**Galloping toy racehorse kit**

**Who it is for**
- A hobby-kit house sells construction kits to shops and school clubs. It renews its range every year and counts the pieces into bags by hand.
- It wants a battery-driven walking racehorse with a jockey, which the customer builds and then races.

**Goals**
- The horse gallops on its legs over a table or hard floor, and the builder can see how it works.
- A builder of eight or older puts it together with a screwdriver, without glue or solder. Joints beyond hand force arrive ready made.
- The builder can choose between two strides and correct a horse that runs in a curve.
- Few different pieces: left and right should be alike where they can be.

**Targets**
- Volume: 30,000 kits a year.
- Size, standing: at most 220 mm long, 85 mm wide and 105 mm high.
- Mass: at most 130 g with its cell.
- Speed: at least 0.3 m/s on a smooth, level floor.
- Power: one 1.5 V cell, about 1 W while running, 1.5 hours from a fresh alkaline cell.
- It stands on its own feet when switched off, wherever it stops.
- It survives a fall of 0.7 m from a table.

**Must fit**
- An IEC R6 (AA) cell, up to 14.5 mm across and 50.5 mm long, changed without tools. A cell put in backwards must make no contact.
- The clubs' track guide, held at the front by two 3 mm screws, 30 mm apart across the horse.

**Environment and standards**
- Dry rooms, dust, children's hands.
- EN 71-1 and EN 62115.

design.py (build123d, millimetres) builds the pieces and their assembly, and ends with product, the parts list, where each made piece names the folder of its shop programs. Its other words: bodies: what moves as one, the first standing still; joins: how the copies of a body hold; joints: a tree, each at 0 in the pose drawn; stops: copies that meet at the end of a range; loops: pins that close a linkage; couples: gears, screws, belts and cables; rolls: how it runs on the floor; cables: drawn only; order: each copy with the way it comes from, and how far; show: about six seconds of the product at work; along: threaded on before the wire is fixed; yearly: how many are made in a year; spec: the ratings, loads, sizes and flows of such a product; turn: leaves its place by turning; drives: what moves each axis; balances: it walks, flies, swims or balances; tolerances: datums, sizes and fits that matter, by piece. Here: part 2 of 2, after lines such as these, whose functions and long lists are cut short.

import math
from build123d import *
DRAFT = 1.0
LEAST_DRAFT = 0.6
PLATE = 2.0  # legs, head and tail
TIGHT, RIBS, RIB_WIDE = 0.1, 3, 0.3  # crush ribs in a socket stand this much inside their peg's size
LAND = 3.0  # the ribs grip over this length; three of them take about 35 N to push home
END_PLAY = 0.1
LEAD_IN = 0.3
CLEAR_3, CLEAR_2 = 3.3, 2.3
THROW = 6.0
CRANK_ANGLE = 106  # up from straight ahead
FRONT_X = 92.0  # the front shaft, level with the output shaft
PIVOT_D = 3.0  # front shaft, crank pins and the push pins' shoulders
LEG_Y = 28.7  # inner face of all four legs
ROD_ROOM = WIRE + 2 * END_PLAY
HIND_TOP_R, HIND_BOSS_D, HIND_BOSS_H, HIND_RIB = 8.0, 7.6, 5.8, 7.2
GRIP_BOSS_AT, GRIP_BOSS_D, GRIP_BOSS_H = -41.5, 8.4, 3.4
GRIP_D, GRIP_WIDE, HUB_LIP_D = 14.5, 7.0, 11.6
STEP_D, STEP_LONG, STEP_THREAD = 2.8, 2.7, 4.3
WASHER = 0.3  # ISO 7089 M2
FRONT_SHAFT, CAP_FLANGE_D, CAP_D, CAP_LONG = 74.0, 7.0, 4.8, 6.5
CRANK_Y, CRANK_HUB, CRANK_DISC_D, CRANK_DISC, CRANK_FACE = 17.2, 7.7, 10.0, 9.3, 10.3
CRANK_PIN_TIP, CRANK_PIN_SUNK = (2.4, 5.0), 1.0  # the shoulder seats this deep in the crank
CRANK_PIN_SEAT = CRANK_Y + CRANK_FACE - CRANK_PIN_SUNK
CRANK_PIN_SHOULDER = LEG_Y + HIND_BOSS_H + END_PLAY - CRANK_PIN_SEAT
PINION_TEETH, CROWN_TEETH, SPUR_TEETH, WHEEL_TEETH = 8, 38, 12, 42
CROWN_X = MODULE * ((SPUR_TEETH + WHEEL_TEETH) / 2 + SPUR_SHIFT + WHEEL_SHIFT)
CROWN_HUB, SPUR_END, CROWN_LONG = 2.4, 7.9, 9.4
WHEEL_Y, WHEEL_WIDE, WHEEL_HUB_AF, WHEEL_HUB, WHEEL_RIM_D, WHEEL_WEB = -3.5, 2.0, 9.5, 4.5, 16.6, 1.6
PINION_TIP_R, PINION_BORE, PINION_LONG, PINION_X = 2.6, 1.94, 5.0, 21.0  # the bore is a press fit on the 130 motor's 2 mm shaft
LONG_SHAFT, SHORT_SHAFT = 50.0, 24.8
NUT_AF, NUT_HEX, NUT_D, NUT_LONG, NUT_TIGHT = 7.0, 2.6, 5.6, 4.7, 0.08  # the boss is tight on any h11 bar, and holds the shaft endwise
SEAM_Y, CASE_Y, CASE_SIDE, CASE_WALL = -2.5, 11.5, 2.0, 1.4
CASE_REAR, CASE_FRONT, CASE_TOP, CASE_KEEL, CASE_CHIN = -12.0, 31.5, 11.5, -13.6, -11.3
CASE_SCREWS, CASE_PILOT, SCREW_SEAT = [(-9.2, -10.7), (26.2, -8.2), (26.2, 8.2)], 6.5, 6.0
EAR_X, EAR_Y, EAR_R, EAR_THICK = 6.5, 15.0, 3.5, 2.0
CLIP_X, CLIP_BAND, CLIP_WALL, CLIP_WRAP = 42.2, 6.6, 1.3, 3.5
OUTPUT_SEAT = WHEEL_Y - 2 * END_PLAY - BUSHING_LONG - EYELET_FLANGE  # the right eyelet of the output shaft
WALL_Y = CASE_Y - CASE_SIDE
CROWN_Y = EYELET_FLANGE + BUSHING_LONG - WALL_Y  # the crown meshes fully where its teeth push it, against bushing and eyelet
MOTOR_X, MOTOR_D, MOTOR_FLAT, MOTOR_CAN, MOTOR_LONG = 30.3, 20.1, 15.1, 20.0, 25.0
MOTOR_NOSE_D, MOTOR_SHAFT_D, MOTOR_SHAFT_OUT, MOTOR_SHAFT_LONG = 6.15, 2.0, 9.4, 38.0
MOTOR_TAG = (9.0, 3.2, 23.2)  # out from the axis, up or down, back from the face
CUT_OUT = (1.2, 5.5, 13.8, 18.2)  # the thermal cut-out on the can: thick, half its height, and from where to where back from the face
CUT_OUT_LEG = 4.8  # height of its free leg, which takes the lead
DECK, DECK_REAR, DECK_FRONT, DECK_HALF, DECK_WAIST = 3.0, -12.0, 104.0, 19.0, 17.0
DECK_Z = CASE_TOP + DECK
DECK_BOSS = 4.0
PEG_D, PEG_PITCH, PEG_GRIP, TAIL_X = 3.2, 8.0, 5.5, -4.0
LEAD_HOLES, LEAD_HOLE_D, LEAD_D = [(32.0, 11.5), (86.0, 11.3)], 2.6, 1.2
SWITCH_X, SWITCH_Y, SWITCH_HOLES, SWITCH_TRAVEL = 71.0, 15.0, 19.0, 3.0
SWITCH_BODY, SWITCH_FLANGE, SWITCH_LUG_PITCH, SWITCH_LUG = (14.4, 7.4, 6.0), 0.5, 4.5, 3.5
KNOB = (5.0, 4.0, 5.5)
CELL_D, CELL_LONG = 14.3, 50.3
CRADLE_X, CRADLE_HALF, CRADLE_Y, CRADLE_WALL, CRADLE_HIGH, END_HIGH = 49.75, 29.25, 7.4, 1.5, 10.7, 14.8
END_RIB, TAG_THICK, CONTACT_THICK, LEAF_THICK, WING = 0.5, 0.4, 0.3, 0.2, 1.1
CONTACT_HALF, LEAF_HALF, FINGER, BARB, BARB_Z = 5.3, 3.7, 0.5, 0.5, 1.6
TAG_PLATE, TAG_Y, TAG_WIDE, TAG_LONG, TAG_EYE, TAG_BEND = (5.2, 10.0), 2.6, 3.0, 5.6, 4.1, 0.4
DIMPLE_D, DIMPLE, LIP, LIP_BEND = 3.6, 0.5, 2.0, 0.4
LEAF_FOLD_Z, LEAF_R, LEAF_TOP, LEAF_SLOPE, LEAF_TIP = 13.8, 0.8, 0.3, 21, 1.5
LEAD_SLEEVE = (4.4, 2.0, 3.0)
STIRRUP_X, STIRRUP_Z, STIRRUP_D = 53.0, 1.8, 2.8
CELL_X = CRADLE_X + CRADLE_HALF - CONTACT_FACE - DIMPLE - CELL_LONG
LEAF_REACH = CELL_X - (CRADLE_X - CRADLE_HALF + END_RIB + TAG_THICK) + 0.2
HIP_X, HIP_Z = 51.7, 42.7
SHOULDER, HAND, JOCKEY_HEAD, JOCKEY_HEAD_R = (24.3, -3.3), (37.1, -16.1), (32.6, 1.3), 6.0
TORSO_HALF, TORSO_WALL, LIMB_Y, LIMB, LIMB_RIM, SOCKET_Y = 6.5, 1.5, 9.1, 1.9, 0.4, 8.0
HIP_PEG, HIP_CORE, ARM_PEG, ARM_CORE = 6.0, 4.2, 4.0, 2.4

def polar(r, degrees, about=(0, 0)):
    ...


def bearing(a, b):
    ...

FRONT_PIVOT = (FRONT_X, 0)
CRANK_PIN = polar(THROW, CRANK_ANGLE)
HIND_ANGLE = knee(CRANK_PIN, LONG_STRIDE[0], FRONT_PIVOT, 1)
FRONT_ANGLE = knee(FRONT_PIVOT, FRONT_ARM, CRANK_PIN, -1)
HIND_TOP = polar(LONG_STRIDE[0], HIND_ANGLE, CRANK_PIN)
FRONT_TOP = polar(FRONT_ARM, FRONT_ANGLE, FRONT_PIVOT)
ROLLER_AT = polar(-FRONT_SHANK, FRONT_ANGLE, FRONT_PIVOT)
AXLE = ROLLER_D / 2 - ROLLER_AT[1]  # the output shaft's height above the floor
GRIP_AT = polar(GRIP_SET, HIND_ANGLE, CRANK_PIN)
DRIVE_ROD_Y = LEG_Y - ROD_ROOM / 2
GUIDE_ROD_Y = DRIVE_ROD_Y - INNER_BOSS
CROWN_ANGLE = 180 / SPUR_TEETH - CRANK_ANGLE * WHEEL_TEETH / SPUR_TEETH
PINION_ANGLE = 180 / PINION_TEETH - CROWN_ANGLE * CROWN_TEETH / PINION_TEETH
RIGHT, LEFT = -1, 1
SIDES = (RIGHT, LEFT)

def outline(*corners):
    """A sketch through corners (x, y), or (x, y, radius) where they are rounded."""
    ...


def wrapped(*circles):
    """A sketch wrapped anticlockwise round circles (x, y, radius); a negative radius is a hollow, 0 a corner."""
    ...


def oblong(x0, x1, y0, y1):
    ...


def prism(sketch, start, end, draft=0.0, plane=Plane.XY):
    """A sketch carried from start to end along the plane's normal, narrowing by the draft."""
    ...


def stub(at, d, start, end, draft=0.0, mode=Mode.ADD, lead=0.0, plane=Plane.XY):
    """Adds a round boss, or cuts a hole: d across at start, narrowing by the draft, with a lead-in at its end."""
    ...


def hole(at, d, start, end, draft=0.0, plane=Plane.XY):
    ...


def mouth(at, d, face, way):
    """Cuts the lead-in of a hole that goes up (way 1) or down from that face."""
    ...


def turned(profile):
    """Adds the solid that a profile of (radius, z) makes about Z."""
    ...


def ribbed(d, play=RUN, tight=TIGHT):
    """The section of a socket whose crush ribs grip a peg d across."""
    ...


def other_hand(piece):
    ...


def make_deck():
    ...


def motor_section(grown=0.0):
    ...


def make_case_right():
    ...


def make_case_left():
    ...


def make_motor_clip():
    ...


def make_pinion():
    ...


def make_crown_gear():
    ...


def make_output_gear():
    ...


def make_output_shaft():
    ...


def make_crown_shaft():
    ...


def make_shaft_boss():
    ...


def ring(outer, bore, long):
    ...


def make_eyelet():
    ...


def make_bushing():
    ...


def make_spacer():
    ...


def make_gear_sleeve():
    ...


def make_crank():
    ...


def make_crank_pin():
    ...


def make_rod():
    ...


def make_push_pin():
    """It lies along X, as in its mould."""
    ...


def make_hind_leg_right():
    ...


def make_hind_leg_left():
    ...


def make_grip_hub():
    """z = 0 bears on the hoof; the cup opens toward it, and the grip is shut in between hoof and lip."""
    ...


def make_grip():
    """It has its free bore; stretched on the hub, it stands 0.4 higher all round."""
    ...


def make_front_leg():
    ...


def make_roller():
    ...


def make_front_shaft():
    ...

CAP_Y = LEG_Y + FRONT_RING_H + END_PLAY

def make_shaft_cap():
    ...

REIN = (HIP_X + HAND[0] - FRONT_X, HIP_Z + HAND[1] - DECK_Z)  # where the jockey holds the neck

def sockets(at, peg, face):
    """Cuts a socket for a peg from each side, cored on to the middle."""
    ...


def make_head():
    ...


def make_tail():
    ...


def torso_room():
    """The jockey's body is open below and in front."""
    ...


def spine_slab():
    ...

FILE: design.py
def make_jockey_body():
    shape = wrapped((0, 0, 4.6), (9, -7.2, 1.5), (19.3, -8.3, 1.5), (*SHOULDER, 3.4), (22, 1.6, 1.5), (6.5, 2.5, 3))
    with BuildPart() as part:
        extrude(shape, TORSO_HALF, both=True, taper=LEAST_DRAFT)
        fillet([e for f in part.faces().filter_by(Plane.XY) for e in f.edges()], 0.9)
        stub(SHOULDER, 6.2, -SOCKET_Y, SOCKET_Y)
        add(torso_room(), mode=Mode.SUBTRACT)
        with BuildPart(mode=Mode.ADD):
            with BuildSketch():
                Polygon((3.5, -2.5), (29, -1.6), (29, 2.4), (22, 2.4), (6.5, 4.5), (3.5, 4.2), align=None)
                with Locations(JOCKEY_HEAD):
                    Circle(JOCKEY_HEAD_R)
            extrude(amount=PLATE, both=True)
            add(spine_slab(), mode=Mode.INTERSECT)
        sockets((0, 0), HIP_PEG, TORSO_HALF)
        for way in (-1, 1):
            add(Pos(*SHOULDER) * prism(ribbed(ARM_PEG), way * SOCKET_Y, way * (SOCKET_Y - LAND)), mode=Mode.SUBTRACT)
            hole(SHOULDER, ARM_PEG, way * (SOCKET_Y - LAND), way * 3)
    return part.part


def cored_peg(at, boss_d, seat, d, core, rim_d):
    """Adds a limb's boss, which seats at y = seat, its hollow peg, and the raised rim outside."""
    z, long = seat - LIMB_Y, LAND - END_PLAY
    stub(at, rim_d, LIMB, LIMB + LIMB_RIM, lead=0.3)
    stub(at, boss_d, 0, z, DRAFT)
    stub(at, d, z, z - long, lead=LEAD_IN)
    hole(at, core, LIMB + 1, z - long + 1, DRAFT)
    mouth(at, core - 0.1, LIMB + LIMB_RIM, -1)


def make_jockey_arm_right():
    hand = (HAND[0] - SHOULDER[0], HAND[1] - SHOULDER[1])
    with BuildPart() as part:
        extrude(wrapped((0, 0.2, 2.8), (0, -12.6, 2.6), (7, -18.4, -4), (*hand, 2.9), (3.3, -9.2, -0.8)), LIMB)
        fillet(part.faces().sort_by(Axis.Z)[-1].edges(), 0.5)
        cored_peg((0, 0), 5.2, SOCKET_Y, ARM_PEG, ARM_CORE, 4.2)
        cored_peg(hand, 5.6, SOCKET_Y, ARM_PEG, ARM_CORE, 4.6)
    return part.part


def make_jockey_arm_left():
    return other_hand(make_jockey_arm_right())


def make_jockey_leg_right():
    with BuildPart() as part:
        extrude(wrapped((0, 0, 5.2), (3.5, -14, -0.8), (-3.3, -26.8, 1.1), (3.6, -27.1, 0.8), (11, -13, 3)), LIMB)
        fillet(part.faces().sort_by(Axis.Z)[-1].edges(), 0.5)
        cored_peg((0, 0), 10, TORSO_HALF, HIP_PEG, HIP_CORE, 8)
        stub((STIRRUP_X - HIP_X, DECK_Z + STIRRUP_Z - HIP_Z), STIRRUP_D, 0, -1.5, lead=LEAD_IN)  # goes into the cradle's arch
    return part.part


def make_jockey_leg_left():
    return other_hand(make_jockey_leg_right())


# ---------------------------------------------------------------- terminals (each lies as its flat does)


def strip(thick, *moves):
    """The edge of a strip that starts along +X on y = 0: a length runs straight on, (angle, inner radius) bends it."""
    at, way, faces = (0, thick / 2), 0, ([], [])
    for move in moves:
        if isinstance(move, tuple):
            angle, r = move[0], math.copysign(move[1] + thick / 2, move[0])
            centre = polar(r, way + 90, at)
            steps = [(polar(r, way - 90 + angle * f, centre), way + angle * f) for f in (0, 0.5, 1)]
        else:
            steps = [(at, way), (polar(move, way, at), way)]
        for face, side in zip(faces, (-90, 90)):
            face.append([polar(thick / 2, w + side, p) for p, w in steps])
        at, way = steps[-1]
    with BuildSketch() as sketch:
        with BuildLine():
            for points in faces[0] + faces[1] + [[f[0][0] for f in faces], [f[-1][-1] for f in faces]]:
                ThreePointArc(*points) if len(points) == 3 else Line(*points)
        make_face()
    return sketch.sketch


TAG_ROOT = 0.4  # flat between the plate and the tag's bend


def make_terminal_a():
    wide, high = TAG_PLATE
    tip = TAG_WIDE / 2
    with BuildPart() as part:
        extrude(Plane.XZ * strip(TAG_THICK, TAG_ROOT, (90, TAG_BEND), TAG_LONG - TAG_BEND - TAG_THICK), tip, both=True)
        extrude(Plane.YZ * outline((-tip, 0), (tip, 0), (tip, TAG_LONG, 1), (-tip, TAG_LONG, 1)), wide, mode=Mode.INTERSECT)
        hole((0, TAG_EYE), 1.2, 0, wide, plane=Plane.YZ)
        extrude(outline((-wide, -high / 2, 0.4), (0, -high / 2, 0.4), (0, high / 2, 0.4), (-wide, high / 2, 0.4)), TAG_THICK)
    return part.part


def contact_edge():
    """One edge of the plate that terminals B and C share, with its barbed spring finger; x runs up from the deck."""
    inside, slit = CONTACT_HALF - FINGER, CONTACT_HALF - 2 * FINGER
    finger = [(0.2, inside), (0.2, CONTACT_HALF - 0.1), (BARB_Z - 0.2, CONTACT_HALF + BARB), (BARB_Z, CONTACT_HALF + BARB), (BARB_Z, CONTACT_HALF)]
    return [(0, slit - 0.4), (0.4, slit), (CRADLE_HIGH, slit), (CRADLE_HIGH, inside), *finger, (CRADLE_HIGH + 1.2, CONTACT_HALF), (CRADLE_HIGH + 2, LEAF_HALF)]


def contact(thick, *moves):
    edge = contact_edge()
    with BuildPart() as part:
        extrude(outline(*[(x, -y) for x, y in edge], *edge[::-1]), thick)
        extrude(Plane.XZ * strip(thick, *moves), LEAF_HALF, both=True)
    return part.part


LIP_Z = END_HIGH + END_PLAY - LIP_BEND
PILOT_AT, PILOT_D = (12.2, 0), 1.5  # guides the strip through the die


def make_terminal_b():
    with BuildPart() as part:
        add(contact(CONTACT_THICK, LIP_Z, (-90, LIP_BEND), LIP))
        stub((CELL_D / 2, 0), DIMPLE_D + 2 * DIMPLE, CONTACT_THICK, CONTACT_THICK + DIMPLE, 45)
        hole((CELL_D / 2, 0), DIMPLE_D + 2 * DIMPLE, 0, DIMPLE, 45)
        hole(PILOT_AT, PILOT_D, 0, CONTACT_THICK)
    return part.part


def leaf_moves():
    """The spring leaf, up from the deck, over and down again until its knee meets the cell."""
    straight = (LEAF_REACH - 2 * (LEAF_R + LEAF_THICK) - LEAF_TOP) / math.sin(math.radians(LEAF_SLOPE))
    return [LEAF_FOLD_Z, (90, LEAF_R), LEAF_TOP, (90 - LEAF_SLOPE, LEAF_R), straight, (2 * LEAF_SLOPE, LEAF_R), LEAF_TIP]


def make_terminal_c():
    return contact(LEAF_THICK, *leaf_moves())


def make_lead_sleeve():
    return ring(*LEAD_SLEEVE)


# ---------------------------------------------------------------- bought parts


def make_motor_can():
    """z = 0 is the face."""
    with BuildPart() as part:
        extrude(motor_section(), -MOTOR_CAN)
        fillet(part.faces().sort_by(Axis.Z)[-1].edges(), 1)
        add(prism(motor_section(-0.6), -1, -MOTOR_CAN), mode=Mode.SUBTRACT)
        with BuildSketch(Plane.XY.offset(-3)):
            Circle(MOTOR_D / 2 - 0.6)
            Rectangle(11, MOTOR_D, mode=Mode.INTERSECT)
            Circle(6.7, mode=Mode.SUBTRACT)
        extrude(amount=-12)
        stub((0, 0), MOTOR_NOSE_D, 0, 1.6, lead=LEAD_IN)
        hole((0, 0), MOTOR_SHAFT_D + 0.05, -1, 1.6)
        for way in (-1, 1):
            with BuildSketch(Plane.YZ.offset(way * MOTOR_FLAT / 2)):
                for y in (-3.7, 3.7):
                    add(outline((y - 1.1, -7.5), (y - 1.1, -13.5, 1), (y + 1.1, -13.5, 1), (y + 1.1, -7.5)))
                add(oblong(-1.4, 1.4, -MOTOR_CAN, 1.8 - MOTOR_CAN))
            extrude(amount=-way * 0.35, mode=Mode.SUBTRACT)
    return part.part


def make_motor_end_cap():
    out, up, back = MOTOR_TAG
    with BuildPart() as part:
        add(prism(motor_section(), -MOTOR_CAN, -MOTOR_LONG))
        add(prism(motor_section(-0.6), -MOTOR_CAN, 1 - MOTOR_CAN))
        stub((0, 0), 10, -MOTOR_LONG, -MOTOR_LONG - 2, lead=0.4)
        hole((0, 0), 7, 1 - MOTOR_CAN, 1.5 - MOTOR_LONG)
        hole((0, 0), MOTOR_SHAFT_D + 0.05, -MOTOR_CAN, -MOTOR_LONG - 2)
        for way in (-1, 1):
            add(prism(oblong(-out - 1, -MOTOR_FLAT / 2, way * up - 0.2, way * up + 0.2), 2 - back, -back))
        # The cut-out lies on the can: one leg is on the upper tag, the free one takes the lead; both stand clear of the can
        thick, half, front, rear = CUT_OUT
        top, low = -MOTOR_FLAT / 2 - thick, -MOTOR_FLAT / 2 - 0.4
        for y in (up, CUT_OUT_LEG):
            add(prism(oblong(top + 0.1, low, y - 0.2, y + 0.2), 1 - rear, 1 - back))
        add(prism(oblong(top, -MOTOR_FLAT / 2, -half, half), -front, -rear))
        add(prism(oblong(-out - 1, low, CUT_OUT_LEG - 0.2, CUT_OUT_LEG + 0.2), 2 - back, -back))
    return part.part


def make_motor_rotor():
    """Shaft, three-pole armature and commutator."""
    with BuildPart() as part:
        stub((0, 0), MOTOR_SHAFT_D, MOTOR_SHAFT_OUT - MOTOR_SHAFT_LONG, MOTOR_SHAFT_OUT, lead=0.2)
        stub((0, 0), 4, -1.1, 1.6 - MOTOR_LONG)
        with BuildSketch(Plane.XY.offset(-4)):
            Circle(6.35)
            with PolarLocations(5.5, 3):
                Rectangle(5, 1.8, mode=Mode.SUBTRACT)
        extrude(amount=-10)
    return part.part


def make_switch_body():
    long, wide, deep = SWITCH_BODY
    with BuildPart() as part:
        add(prism(oblong(-long / 2, long / 2, -wide / 2, wide / 2), 0, -deep))
        with BuildSketch():
            RectangleRounded(SWITCH_HOLES + 4, wide, 1)
            with GridLocations(SWITCH_HOLES, 0, 2, 1):
                Circle(CLEAR_2 / 2, mode=Mode.SUBTRACT)
            Rectangle(KNOB[0] + SWITCH_TRAVEL, KNOB[1] + END_PLAY, mode=Mode.SUBTRACT)
        extrude(amount=SWITCH_FLANGE)
        add(prism(oblong(0.4 - long / 2, long / 2 - 0.4, 0.6 - wide / 2, wide / 2 - 0.6), 0, -3), mode=Mode.SUBTRACT)
        for x in (-SWITCH_LUG_PITCH, 0, SWITCH_LUG_PITCH):
            lug = outline((x - 1.1, -deep), (x - 1.1, -deep - SWITCH_LUG, 0.6), (x + 1.1, -deep - SWITCH_LUG, 0.6), (x + 1.1, -deep))
            extrude(Plane.XZ * lug, 0.2, both=True)
            hole((x, 1.3 - deep - SWITCH_LUG), 1, -1, 1, plane=Plane.XZ)
    return part.part


def make_switch_knob():
    long, wide, high = KNOB
    with BuildPart() as part:
        extrude(Plane.XZ * outline((-long / 2, -1), (long / 2, -1), (long / 2, high, 1), (-long / 2, high, 1)), wide / 2, both=True)
        add(prism(oblong(-5, 5, -3.05, 3.05), -0.05, -2.95))
        for x in (-1.5, -0.5, 0.5, 1.5):
            extrude(Plane.XZ * outline((x, high - 0.3), (x + 0.35, high + 0.1), (x - 0.35, high + 0.1)), wide, both=True, mode=Mode.SUBTRACT)
    return part.part


def make_cell():
    r, shoulder = CELL_D / 2, CELL_LONG - 1.2
    with BuildPart() as part:
        turned([(0, 0), (r - 0.4, 0), (r, 0.5), (r, shoulder - 0.5), (r - 0.4, shoulder), (2.55, shoulder), (2.55, CELL_LONG), (0, CELL_LONG)])
    return part.part


def cross_recess(d, top):
    """Cuts the cross recess in a screw's head."""
    arm = outline((-0.55 * d, top), (-0.2 * d, top - 0.5 * d), (0.2 * d, top - 0.5 * d), (0.55 * d, top))
    for plane in (Plane.XZ, Plane.YZ):
        extrude(plane * arm, 0.12 * d, both=True, mode=Mode.SUBTRACT)


def make_tapping_screw(d, long, flange=0.0):
    head, high = 0.95 * d, 0.83 * d
    rim = [(flange / 2, 0), (flange / 2, 0.6), (head, 0.7)] if flange else [(head, 0)]
    tip = [(0.35 * d, -long), (d / 2, 0.2 * d - long)] if flange else [(0.1 * d, -long), (d / 2, 0.8 * d - long)]
    with BuildPart() as part:
        turned([(0, -long), *tip, (d / 2, 0), *rim, (head, 0.48 * d), (0.63 * d, high), (0, high)])
        cross_recess(d, high)
    return part.part


def make_step_screw():
    tip = STEP_LONG + STEP_THREAD
    with BuildPart() as part:
        turned([(0, -tip), (0.6, -tip), (1, 0.6 - tip), (1, -STEP_LONG), (STEP_D / 2, -STEP_LONG), (STEP_D / 2, 0), (2.1, 0), (2.1, 1.4, 0.6), (0, 1.4)])
        cross_recess(2, 1.4)
    return part.part


# ---------------------------------------------------------------- places


def point(x, y, z):
    return [x, y, AXLE + z]


def on_side(s, at, y, angle=0):
    """On the right or left, y out from the middle: the piece's z points outward, its x at that angle up from ahead."""
    x, z = polar(1, angle)
    return Location(Plane(point(at[0], s * y, at[1]), x_dir=(x, 0, z), z_dir=(0, s, 0)))


def on_deck(x, y, z=0):
    return Pos(*point(x, y, DECK_Z + z))


def lengthwise(x, y, z, way, x_dir):
    """The piece's z points ahead (way 1) or back (way -1)."""
    return Location(Plane(point(x, y, z), x_dir=x_dir, z_dir=(way, 0, 0)))


def cradle_x(way, inward):
    """So far in from the inner face of the cradle's front (way 1) or rear wall."""
    return CRADLE_X + way * (CRADLE_HALF - inward)


OUTPUT, CROWN = (0, 0), (CROWN_X, 0)
NUT_Y = WHEEL_Y + WHEEL_WIDE
ROLLER_Y = LEG_Y + PLATE + WASHER
TAG_Z = DECK_Z + TAG_PLATE[1] / 2
TAG_PLATE_Y = TAG_Y - TAG_THICK / 2 - TAG_BEND - TAG_ROOT
MOTOR_PLACE = lengthwise(MOTOR_X, SEAM_Y, 0, -1, (0, -1, 0))

if __name__ == "__main__":
    eyelet, bushing, crank, crank_pin, rod, push_pin = make_eyelet(), make_bushing(), make_crank(), make_crank_pin(), make_rod(), make_push_pin()
    grip_hub, grip, front_leg, roller, shaft_cap = make_grip_hub(), make_grip(), make_front_leg(), make_roller(), make_shaft_cap()
    terminal_a, lead_sleeve, step_screw, washer = make_terminal_a(), make_lead_sleeve(), make_step_screw(), ring(5, 2.2, WASHER)
    case_screw, deck_screw, switch_screw, grip_screw = make_tapping_screw(3, 12), make_tapping_screw(3, 8), make_tapping_screw(2, 6), make_tapping_screw(3, 8, flange=7.8)
    assembly = Compound(children=[
        on_deck(0, 0) * make_deck(),  # Deck-1
        on_side(RIGHT, OUTPUT, -SEAM_Y) * make_case_right(),  # Gear case right-1
        on_side(LEFT, OUTPUT, SEAM_Y) * make_case_left(),  # Gear case left-1
        *[on_side(s, at, y) * eyelet for s, at, y in ((RIGHT, OUTPUT, -OUTPUT_SEAT), (RIGHT, CROWN, WALL_Y), (LEFT, OUTPUT, WALL_Y), (LEFT, CROWN, WALL_Y))],  # Eyelet
        on_side(LEFT, CROWN, -SHORT_SHAFT / 2) * make_crown_shaft(),  # Crown shaft-1
        on_side(LEFT, CROWN, CROWN_Y, CROWN_ANGLE) * make_crown_gear(),  # Crown gear-1
        on_side(LEFT, CROWN, CROWN_Y + CROWN_LONG + END_PLAY) * make_spacer(),  # Spacer-1
        *[on_side(RIGHT, at, -y) * bushing for at, y in ((OUTPUT, WHEEL_Y - END_PLAY), (CROWN, CROWN_Y))],  # Bushing
        on_side(LEFT, OUTPUT, -LONG_SHAFT / 2, CRANK_ANGLE) * make_output_shaft(),  # Output shaft-1
        on_side(LEFT, OUTPUT, WHEEL_Y, CRANK_ANGLE) * make_output_gear(),  # Output gear-1
        on_side(LEFT, OUTPUT, NUT_Y, CRANK_ANGLE) * make_shaft_boss(),  # Shaft boss-1
        on_side(LEFT, OUTPUT, NUT_Y + NUT_LONG + END_PLAY) * make_gear_sleeve(),  # Gear sleeve-1
        *[on_side(RIGHT, at, SCREW_SEAT - SEAM_Y) * case_screw for at in CASE_SCREWS],  # Case screw
        MOTOR_PLACE * make_motor_can(),  # Motor-1
        MOTOR_PLACE * make_motor_end_cap(),  # Motor end cap-1
        MOTOR_PLACE * make_motor_rotor(),  # Motor rotor-1
        lengthwise(PINION_X, SEAM_Y, 0, 1, (0, *polar(1, PINION_ANGLE))) * make_pinion(),  # Pinion-1
        lengthwise(CLIP_X, SEAM_Y, 0, 1, (0, 1, 0)) * make_motor_clip(),  # Motor clip-1
        *[on_deck(EAR_X, s * EAR_Y, -DECK - EAR_THICK) * Rot(180, 0, 0) * deck_screw for s in SIDES],  # Gearbox screw
        on_deck(SWITCH_X, SWITCH_Y) * make_switch_body(),  # Switch-1
        on_deck(SWITCH_X - SWITCH_TRAVEL / 2, SWITCH_Y) * make_switch_knob(),  # Switch knob-1
        *[on_deck(SWITCH_X + way * SWITCH_HOLES / 2, SWITCH_Y, SWITCH_FLANGE) * switch_screw for way in (-1, 1)],  # Switch screw
        *[lengthwise(cradle_x(way, END_RIB + TAG_THICK), TAG_PLATE_Y, TAG_Z, way, (0, 1, 0)) * terminal_a for way in (1, -1)],  # Battery terminal A
        lengthwise(cradle_x(1, END_RIB + TAG_THICK), 0, DECK_Z, -1, (0, 0, 1)) * make_terminal_b(),  # Battery terminal B-1
        lengthwise(cradle_x(-1, END_RIB + TAG_THICK), 0, DECK_Z, 1, (0, 0, 1)) * make_terminal_c(),  # Battery terminal C-1
        *[lengthwise(cradle_x(way, -CRADLE_WALL), TAG_Y, TAG_Z, way, (0, 1, 0)) * lead_sleeve for way in (1, -1)],  # Lead sleeve
        lengthwise(CELL_X, 0, DECK_Z + CELL_D / 2, 1, (0, 1, 0)) * make_cell(),  # Cell-1
        *[on_side(s, OUTPUT, CRANK_Y, CRANK_ANGLE) * crank for s in SIDES],  # Crank
        *[on_side(s, CRANK_PIN, CRANK_PIN_SEAT + CRANK_PIN_SHOULDER) * crank_pin for s in SIDES],  # Crank pin
        on_side(RIGHT, CRANK_PIN, LEG_Y, HIND_ANGLE) * make_hind_leg_right(),  # Hind leg right-1
        on_side(LEFT, CRANK_PIN, LEG_Y, HIND_ANGLE) * make_hind_leg_left(),  # Hind leg left-1
        *[on_side(s, GRIP_AT, LEG_Y, HIND_ANGLE) * grip_hub for s in SIDES],  # Grip hub
        *[on_side(s, GRIP_AT, LEG_Y - GRIP_WIDE) * grip for s in SIDES],  # Grip
        *[on_side(s, GRIP_AT, LEG_Y + GRIP_BOSS_H, 25) * grip_screw for s in SIDES],  # Grip screw
        on_side(LEFT, FRONT_PIVOT, -FRONT_SHAFT / 2) * make_front_shaft(),  # Front shaft-1
        *[on_side(s, FRONT_PIVOT, LEG_Y, FRONT_ANGLE) * front_leg for s in SIDES],  # Front leg
        *[on_side(s, FRONT_PIVOT, CAP_Y) * shaft_cap for s in SIDES],  # Shaft cap
        *[on_side(s, ROLLER_AT, LEG_Y + PLATE) * washer for s in SIDES],  # Washer
        *[on_side(s, ROLLER_AT, ROLLER_Y + END_PLAY) * roller for s in SIDES],  # Roller
        *[on_side(s, ROLLER_AT, ROLLER_Y + STEP_LONG, 60) * step_screw for s in SIDES],  # Step screw
        *[on_side(s, HIND_TOP, GUIDE_ROD_Y, bearing(HIND_TOP, FRONT_PIVOT)) * rod for s in SIDES],  # Link rod
        *[on_side(s, CRANK_PIN, DRIVE_ROD_Y, bearing(CRANK_PIN, FRONT_TOP)) * rod for s in SIDES],  # Link rod
        *[on_side(s, at, y - ROD_ROOM / 2) * Rot(0, -90, 0) * push_pin for at, y in ((HIND_TOP, GUIDE_ROD_Y), (FRONT_TOP, DRIVE_ROD_Y)) for s in SIDES],  # Push pin
        on_side(RIGHT, (FRONT_X, DECK_Z), 0) * make_head(),  # Head-1
        on_side(RIGHT, (TAIL_X, DECK_Z + DECK_BOSS), 0) * make_tail(),  # Tail-1
        on_side(RIGHT, (HIP_X, HIP_Z), 0) * make_jockey_body(),  # Jockey body-1
        on_side(RIGHT, (HIP_X + SHOULDER[0], HIP_Z + SHOULDER[1]), LIMB_Y) * make_jockey_arm_right(),  # Jockey arm right-1
        on_side(LEFT, (HIP_X + SHOULDER[0], HIP_Z + SHOULDER[1]), LIMB_Y) * make_jockey_arm_left(),  # Jockey arm left-1
        on_side(RIGHT, (HIP_X, HIP_Z), LIMB_Y) * make_jockey_leg_right(),  # Jockey leg right-1
        on_side(LEFT, (HIP_X, HIP_Z), LIMB_Y) * make_jockey_leg_left(),  # Jockey leg left-1
    ])

# ---------------------------------------------------------------- product

ORANGE, WHITE = "translucent #fa8a08 plastic", "white plastic"
ACETAL, BRASS = "acetal (POM)", "brass C260"
MOTOR = "FA-130 brushed DC motor 1.5 V, 9000 rpm, 2.2 A and 2.5 mNm stalled, with self-resetting thermal cut-out of at most 0.03 ohm"
SWITCH = "slide switch 6 V 3 A, on-off, holes 19"
AHEAD, BACK, UP, DOWN, ACROSS = [1, 0, 0], [-1, 0, 0], [0, 0, 1], [0, 0, -1], [0, 1, 0]
HANDS = ((RIGHT, "right", 1), (LEFT, "left", 2))


def made(name, material, finish, **more):
    return {name: {"folder": name.lower().replace(" ", "_"), "material": material, "finish": finish, **more}}


def across(at, y=0):
    return {"at": point(at[0], y, at[1]), "axis": ACROSS}


def hinge(name, on, moves, at, y=0):
    return {"name": name, "type": "hinge", "on": on, "moves": moves, **across(at, y)}


def put(*copies, way=None, travel=20):
    return {"put": list(copies), **({"from": way, "travel": travel} if way else {})}


def lead(colour, *stations):
    return {"d": LEAD_D, "finish": f"{colour} plastic", "through": [["body", point(*at), list(way)] for at, way in stations]}


def rib_circle(at, z, peg):
    return {"at": [*at, z], "d": peg - TIGHT, "size": [-0.08, 0]}


def leg_steps(s, hand, n):
    """One side. The crank pin is pressed home on the bench, with the crank lying on its back; then rods and legs go on one at a time."""
    outside, inside = [0, s, 0], [0, -s, 0]
    return [
        {"group": f"{hand} grip", "steps": [put(f"Grip hub-{n}"), put(f"Grip-{n}", way=outside)]},
        {"group": f"{hand} hind foot", "steps": [put(f"Hind leg {hand}-1"), put(f"@{hand} grip", way=inside), put(f"Grip screw-{n}", way=outside)]},
        {"group": f"{hand} crank", "steps": [
            put(f"Crank-{n}"), put(f"Link rod-{n + 2}", way=outside), put(f"@{hand} hind foot", way=outside), put(f"Crank pin-{n}", way=outside),
        ]},
        {"group": f"{hand} front foot", "steps": [
            put(f"Front leg-{n}"), put(f"Washer-{n}", way=outside), put(f"Roller-{n}", way=outside), put(f"Step screw-{n}", way=outside),
        ]},
        put(f"Link rod-{n}", way=outside),
        put(f"@{hand} crank", way=outside, travel=25), put(f"Push pin-{n}", way=inside, travel=8),
        put(f"@{hand} front foot", way=outside), put(f"Push pin-{n + 2}", way=inside, travel=8),
    ]


STRIDES, STRIDE_RUN = 5, 70  # a turn of the cranks carries the horse about 70 mm
CELL_TILT = 16  # the cell goes in and out under the jockey, minus end up
TO_RIGHT, TO_LEFT = [0, -1, 0], [0, 1, 0]
TAG_X, TAG_SIDE = MOTOR_X + MOTOR_TAG[2], SEAM_Y + MOTOR_TAG[0]
LUG_Z = DECK_Z - SWITCH_BODY[2] - SWITCH_LUG
EYE_X, EYE_Y = [cradle_x(way, END_RIB + TAG_THICK - TAG_EYE) for way in (-1, 1)], TAG_Y + TAG_THICK

product = {
    "name": "Mechanical racehorse, galloping walking toy robot kit",
    "yearly": 30000,
    "pieces": {
        **made("Deck", "ABS", ORANGE), **made("Head", "ABS", ORANGE), **made("Tail", "ABS", ORANGE),
        **made("Hind leg right", "ABS", ORANGE), **made("Hind leg left", "ABS", ORANGE), **made("Front leg", "ABS", ORANGE),
        **made("Grip hub", "ABS", ORANGE), **made("Grip", "rubber", "#b4b2ae rubber"), **made("Roller", "ABS", WHITE),
        **made("Jockey body", "ABS", WHITE),
        **made("Jockey arm right", "ABS", WHITE), **made("Jockey arm left", "ABS", WHITE),
        **made("Jockey leg right", "ABS", WHITE), **made("Jockey leg left", "ABS", WHITE),
        **made("Crank", ACETAL, WHITE), **made("Push pin", ACETAL, WHITE), **made("Shaft cap", ACETAL, WHITE),
        **made("Gear case right", "ABS", "clear"), **made("Gear case left", "ABS", "clear"),
        **made("Motor clip", "ABS", "clear"), **made("Gear sleeve", "ABS", "clear"),
        **made("Pinion", ACETAL, WHITE), **made("Crown gear", ACETAL, "#2f8a5a plastic"), **made("Output gear", ACETAL, "#e6dcc8 plastic"),
        **made("Output shaft", "steel C45", "nickel"), **made("Crown shaft", "steel C45", "nickel"), **made("Front shaft", "steel C45", "nickel"),
        **made("Shaft boss", BRASS, "brass"), **made("Eyelet", BRASS, "brass"), **made("Bushing", BRASS, "brass"), **made("Spacer", BRASS, "brass"),
        **made("Crank pin", "cold-heading steel C10C", "zinc steel"), **made("Link rod", "stainless steel 304", "stainless steel"),
        **made("Battery terminal A", BRASS, "nickel"), **made("Battery terminal B", BRASS, "nickel", flexible=True),
        **made("Battery terminal C", "stainless spring steel 301", "nickel", flexible=True), **made("Lead sleeve", "rubber", "black rubber"),
        "Motor": {"bought": MOTOR, "material": "steel", "finish": "zinc steel", "grams": 10},
        "Motor end cap": {"bought": MOTOR, "material": "PA6", "finish": "#d9963c plastic", "grams": 1.7},
        "Motor rotor": {"bought": MOTOR, "material": "steel", "finish": "steel", "grams": 6.5},
        "Switch": {"bought": SWITCH, "material": "steel", "finish": "zinc steel", "grams": 1.8},
        "Switch knob": {"bought": SWITCH, "material": "PA6", "finish": "black plastic", "grams": 0.3},
        "Cell": {"bought": "CELL AA", "finish": "#25221c paint", "grams": 23},
        "Case screw": {"bought": "TAPPING 3x12"}, "Gearbox screw": {"bought": "TAPPING 3x8"}, "Switch screw": {"bought": "TAPPING 2x6"},
        "Washer": {"bought": "ISO7089 M2"},
        "Grip screw": {"bought": "flanged tapping screw 3 x 8", "material": "steel", "finish": "zinc steel", "grams": 0.9,
                       "threads": [{"male": True, "d": 3, "pitch": -1.06, "from": [0, 0, 0], "to": [0, 0, -8]}]},
        "Step screw": {"bought": "shouldered tapping screw 2 x 7", "material": "steel", "finish": "blackened steel", "grams": 0.4,
                       "threads": [{"male": True, "d": 2, "pitch": -0.64, "from": [0, 0, -STEP_LONG], "to": [0, 0, -STEP_LONG - STEP_THREAD]}]},
    },
    # Bushings, spacer, sleeve and short shaft lie loose, and each is counted with one body
    # The grips' height (in the slots, under their screws) and the stride (the push pin's hole) are settings, and no joints here
    "bodies": {
        "body": ["Deck-1"],
        "cranks": ["Output shaft-1", "Output gear-1", "Shaft boss-1", "Gear sleeve-1", "Crank-1", "Crank-2", "Crank pin-1", "Crank pin-2"],
        "crown gear": ["Crown gear-1"],
        "rotor": ["Motor rotor-1", "Pinion-1"],
        "knob": ["Switch knob-1"],
        **{name: copies for _, hand, n in HANDS for name, copies in {
            f"{hand} hind leg": [f"Hind leg {hand}-1", f"Grip hub-{n}", f"Grip-{n}", f"Grip screw-{n}", f"Push pin-{n}"],
            f"{hand} front leg": [f"Front leg-{n}", f"Push pin-{n + 2}", f"Washer-{n}", f"Step screw-{n}"],
            f"{hand} guide rod": [f"Link rod-{n}"],
            f"{hand} drive rod": [f"Link rod-{n + 2}"],
            f"{hand} roller": [f"Roller-{n}"],
        }.items()},
    },
    "joins": [
        *[[f"Eyelet-{n}", f"Gear case {hand}-1", "press"] for n, hand in enumerate(("right", "right", "left", "left"), 1)],
        ["Shaft boss-1", "Output shaft-1", "press"], ["Pinion-1", "Motor rotor-1", "press"],
        ["Motor-1", "Gear case right-1", "snap"], ["Motor end cap-1", "Gear case right-1", "snap"],  # one hook: it rides over the can and catches the cap
        ["Motor clip-1", "Motor-1", "snap"],
        ["Battery terminal B-1", "Deck-1", "snap"], ["Battery terminal C-1", "Deck-1", "snap"],
        ["Cell-1", "Deck-1", "snap"], ["Front shaft-1", "Deck-1", "press"],
        ["Head-1", "Deck-1", "snap"], ["Tail-1", "Deck-1", "snap"],
        *[join for _, hand, n in HANDS for join in (
            [f"Lead sleeve-{n}", f"Battery terminal A-{n}", "press"], [f"Grip-{n}", f"Grip hub-{n}", "press"],  # both are stretched on
            [f"Crank-{n}", "Output shaft-1", "press"], [f"Crank pin-{n}", f"Crank-{n}", "press"],
            [f"Push pin-{n}", f"Hind leg {hand}-1", "snap"], [f"Push pin-{n + 2}", f"Front leg-{n}", "snap"],
            [f"Shaft cap-{n}", "Front shaft-1", "press"],
            [f"Jockey arm {hand}-1", "Head-1", "press"], [f"Jockey arm {hand}-1", "Jockey body-1", "press"],
            [f"Jockey leg {hand}-1", "Jockey body-1", "press"],
        )],
    ],
    "joints": [
        hinge("crank", "body", "cranks", OUTPUT),
        hinge("crown gear", "body", "crown gear", CROWN),
        {"name": "motor", "type": "hinge", "on": "body", "moves": "rotor", "at": point(MOTOR_X, SEAM_Y, 0), "axis": AHEAD},
        {"name": "switch", "type": "slide", "on": "body", "moves": "knob", "at": point(SWITCH_X, SWITCH_Y, DECK_Z), "axis": AHEAD, "range": [0, SWITCH_TRAVEL]},
        *[joint for s, hand, _ in HANDS for joint in (
            hinge(f"{hand} hip", "cranks", f"{hand} hind leg", CRANK_PIN, s * (LEG_Y + HIND_BOSS_H / 2)),
            hinge(f"{hand} guide rod", "body", f"{hand} guide rod", FRONT_PIVOT, s * GUIDE_ROD_Y),
            hinge(f"{hand} drive rod", "cranks", f"{hand} drive rod", CRANK_PIN, s * DRIVE_ROD_Y),
            hinge(f"{hand} shoulder", "body", f"{hand} front leg", FRONT_PIVOT, s * LEG_Y),
            hinge(f"{hand} roller", f"{hand} front leg", f"{hand} roller", ROLLER_AT, s * (ROLLER_Y + STEP_LONG / 2)),
        )],
    ],
    "stops": [{"joint": "switch", "at": at, "between": ["Switch knob-1", "Switch-1"]} for at in (0, SWITCH_TRAVEL)],
    "loops": [loop for s, hand, _ in HANDS for loop in (
        {"between": [f"{hand} guide rod", f"{hand} hind leg"], **across(HIND_TOP, s * GUIDE_ROD_Y)},
        {"between": [f"{hand} drive rod", f"{hand} front leg"], **across(FRONT_TOP, s * DRIVE_ROD_Y)},
    )],
    "couples": [
        {"follows": "crown gear", "drive": "crank", "ratio": -WHEEL_TEETH / SPUR_TEETH, "between": ["Crown gear-1", "Output gear-1"]},
        {"follows": "motor", "drive": "crown gear", "ratio": CROWN_TEETH / PINION_TEETH, "between": ["Pinion-1", "Crown gear-1"]},
    ],
    # 0.6 mN m running and 2.5 stalled, through 16.6 to 1 at about 70%
    "drives": [{"joint": "crank", "by": ["Motor-1", "Motor rotor-1"], "rated": 0.007, "peak": 0.03, "speed": 2500}],
    "balances": True,  # it gallops, and stands on its four feet without power too
    # Only the front feet roll, and nothing drives them; the horse hops along on its hind grips
    "rolls": {"along": AHEAD, "wheels": [[f"{hand} roller", f"Roller-{n}"] for _, hand, n in HANDS]},

    # One rail: the AA cell, 1.5 V, 0.65 A running and 2.2 A stalled. There is no driver, brake or sensor; the switch is the stop.
    # Plus pole, terminal B, front terminal A, white lead, switch, white lead, thermal cut-out, motor, black lead, rear terminal A, terminal C, minus pole.
    # The white lead goes, through the cut-out, to that tag of the motor which turns the cranks backward at the top.
    # Motor and switch come with their leads soldered on. Each free end goes through a deck hole and a rubber sleeve, and is hooked
    # through the eye of its tag; the sleeve then slides over the eye and clamps the strands on both faces of the tag
    "cables": [
        lead("white", ((EYE_X[1], EYE_Y, TAG_Z), AHEAD), ((85, EYE_Y + 0.2, TAG_Z), (1, 0.15, 0)), ((88.5, 7.5, TAG_Z), (0, 1, -0.1)), ((*LEAD_HOLES[1], DECK_Z), DOWN), ((*LEAD_HOLES[1], LUG_Z), DOWN),
             ((80.8, 13.2, -0.5), (-1, 0.35, 0)), ((SWITCH_X + SWITCH_LUG_PITCH, SWITCH_Y, LUG_Z), UP)),
        lead("white", ((SWITCH_X, SWITCH_Y, LUG_Z), DOWN), ((66, 12.5, -0.5), (-1, -0.6, 0)), ((58, TAG_SIDE, 2.6), (-1, -0.1, 0.25)), ((TAG_X, TAG_SIDE, CUT_OUT_LEG), (-1, 0, 0.3))),
        lead("black", ((TAG_X, TAG_SIDE, -MOTOR_TAG[1]), AHEAD), ((57, TAG_SIDE, -MOTOR_TAG[1]), (1, 0, 0.1)), ((62.5, 8, 0), (0.6, 0.5, 0.6)), ((60.5, 14.5, 3), (-1, 0.3, 0)), ((50, 13.5, 0.5), BACK), ((41, 12.5, 1), (-1, -0.15, 0.35)),
             ((*LEAD_HOLES[0], CASE_TOP - 1), UP), ((*LEAD_HOLES[0], DECK_Z), UP), ((27, 11.5, TAG_Z), BACK), ((16, 11.3, TAG_Z), BACK), ((11, 7, TAG_Z), TO_RIGHT), ((15, EYE_Y, TAG_Z), AHEAD), ((EYE_X[0], EYE_Y, TAG_Z), AHEAD)),
    ],
    "order": [
        put("Gear case right-1"), put("Eyelet-1", "Eyelet-2", way=TO_LEFT), put("Crown shaft-1", way=TO_LEFT),
        put("Bushing-2", way=TO_LEFT, travel=30), put("Crown gear-1", way=TO_LEFT, travel=30), put("Spacer-1", way=TO_LEFT),
        {"group": "output", "steps": [
            put("Output shaft-1"), put("Shaft boss-1", way=TO_LEFT, travel=35), put("Output gear-1", way=TO_RIGHT, travel=35),
            put("Bushing-1", way=TO_RIGHT, travel=30), put("Gear sleeve-1", way=TO_LEFT, travel=30),
        ]},
        put("@output", way=TO_LEFT, travel=45),
        {"group": "left case", "steps": [put("Gear case left-1"), put("Eyelet-3", "Eyelet-4", way=TO_RIGHT)]},
        put("@left case", way=TO_LEFT, travel=35),
        put("Case screw-1", "Case screw-2", "Case screw-3", way=TO_RIGHT),
        {"group": "motor", "steps": [put("Motor-1", "Motor end cap-1", "Motor rotor-1"), put("Pinion-1", way=BACK)]},
        put("@motor", way=AHEAD, travel=45), put("Motor clip-1", way=TO_LEFT),
        put("Deck-1", way=UP, travel=30), put("Gearbox screw-1", "Gearbox screw-2", way=DOWN, travel=30),
        put("Switch-1", "Switch knob-1", way=UP), put("Switch screw-1", "Switch screw-2", way=UP),
        {"put": ["Battery terminal A-1"], "path": [[-12, 0, 0], [0, 0, 20]]}, {"put": ["Battery terminal A-2"], "path": [[12, 0, 0], [0, 0, 20]]},
        put("Battery terminal B-1", "Battery terminal C-1", way=UP),
        {"put": ["Lead sleeve-1"], "path": [[7, 0, 0], [0, 0, 20]]}, {"put": ["Lead sleeve-2"], "path": [[-7, 0, 0], [0, 0, 20]]},
        put("Front shaft-1", way=TO_LEFT, travel=70),
        *[step for side in HANDS for step in leg_steps(*side)],
        put("Shaft cap-1", way=TO_RIGHT), put("Shaft cap-2", way=TO_LEFT),  # each is pressed on against the shaft's other end
        put("Tail-1", "Head-1", way=UP),
        put("Jockey arm right-1", way=TO_RIGHT, travel=10), put("Jockey body-1", way=TO_LEFT, travel=25), put("Jockey arm left-1", way=TO_LEFT, travel=10),
        put("Jockey leg right-1", way=TO_RIGHT, travel=10), put("Jockey leg left-1", way=TO_LEFT, travel=10),
        {**put("Cell-1", way=[-math.cos(math.radians(CELL_TILT)), 0, math.sin(math.radians(CELL_TILT))], travel=65),
         "turn": {**across((CELL_X + CELL_LONG - 1.2, DECK_Z + CELL_D)), "angle": CELL_TILT}},
    ],
    # The cranks turn backward at the top, so that the grips kick while they bear most; the other way round they slip, and the horse may back up.
    "show": [
        {"move": {"switch": SWITCH_TRAVEL}, "seconds": 0.5},
        {"move": {"crank": -360 * STRIDES, "roll": STRIDE_RUN * STRIDES}, "seconds": STRIDES, "steady": True},
        {"move": {"switch": 0}, "seconds": 0.5},
    ],
    # The core pins of the ribbed sockets, the crank's hexagon too, are tuned to the tight side, so that the ribs bite on the smallest peg or h11 bar
    "tolerances": {
        "Crank": {"features": [rib_circle((THROW, 0), CRANK_HUB - LAND / 2, CRANK_PIN_TIP[0])]},
        "Shaft cap": {"features": [rib_circle((0, 0), FRONT_SHAFT / 2 - CAP_Y - LAND / 2, PIVOT_D)]},
        "Jockey body": {"features": [rib_circle(at, s * (face - LAND / 2), d) for at, face, d in (((0, 0), TORSO_HALF, HIP_PEG), (SHOULDER, SOCKET_Y, ARM_PEG)) for s in SIDES]},
        "Head": {"features": [rib_circle(REIN, s * (SOCKET_Y - LAND / 2), ARM_PEG) for s in SIDES]},
        "Pinion": {"features": [{"at": [0, 0, PINION_LONG / 2], "d": PINION_BORE, "size": [-0.035, 0.035]}]},
    },
    "spec": {"size": [193, None, 95], "grams": 115, "volts": 1.5, "watts": 1, "run_hours": 1.5},
}
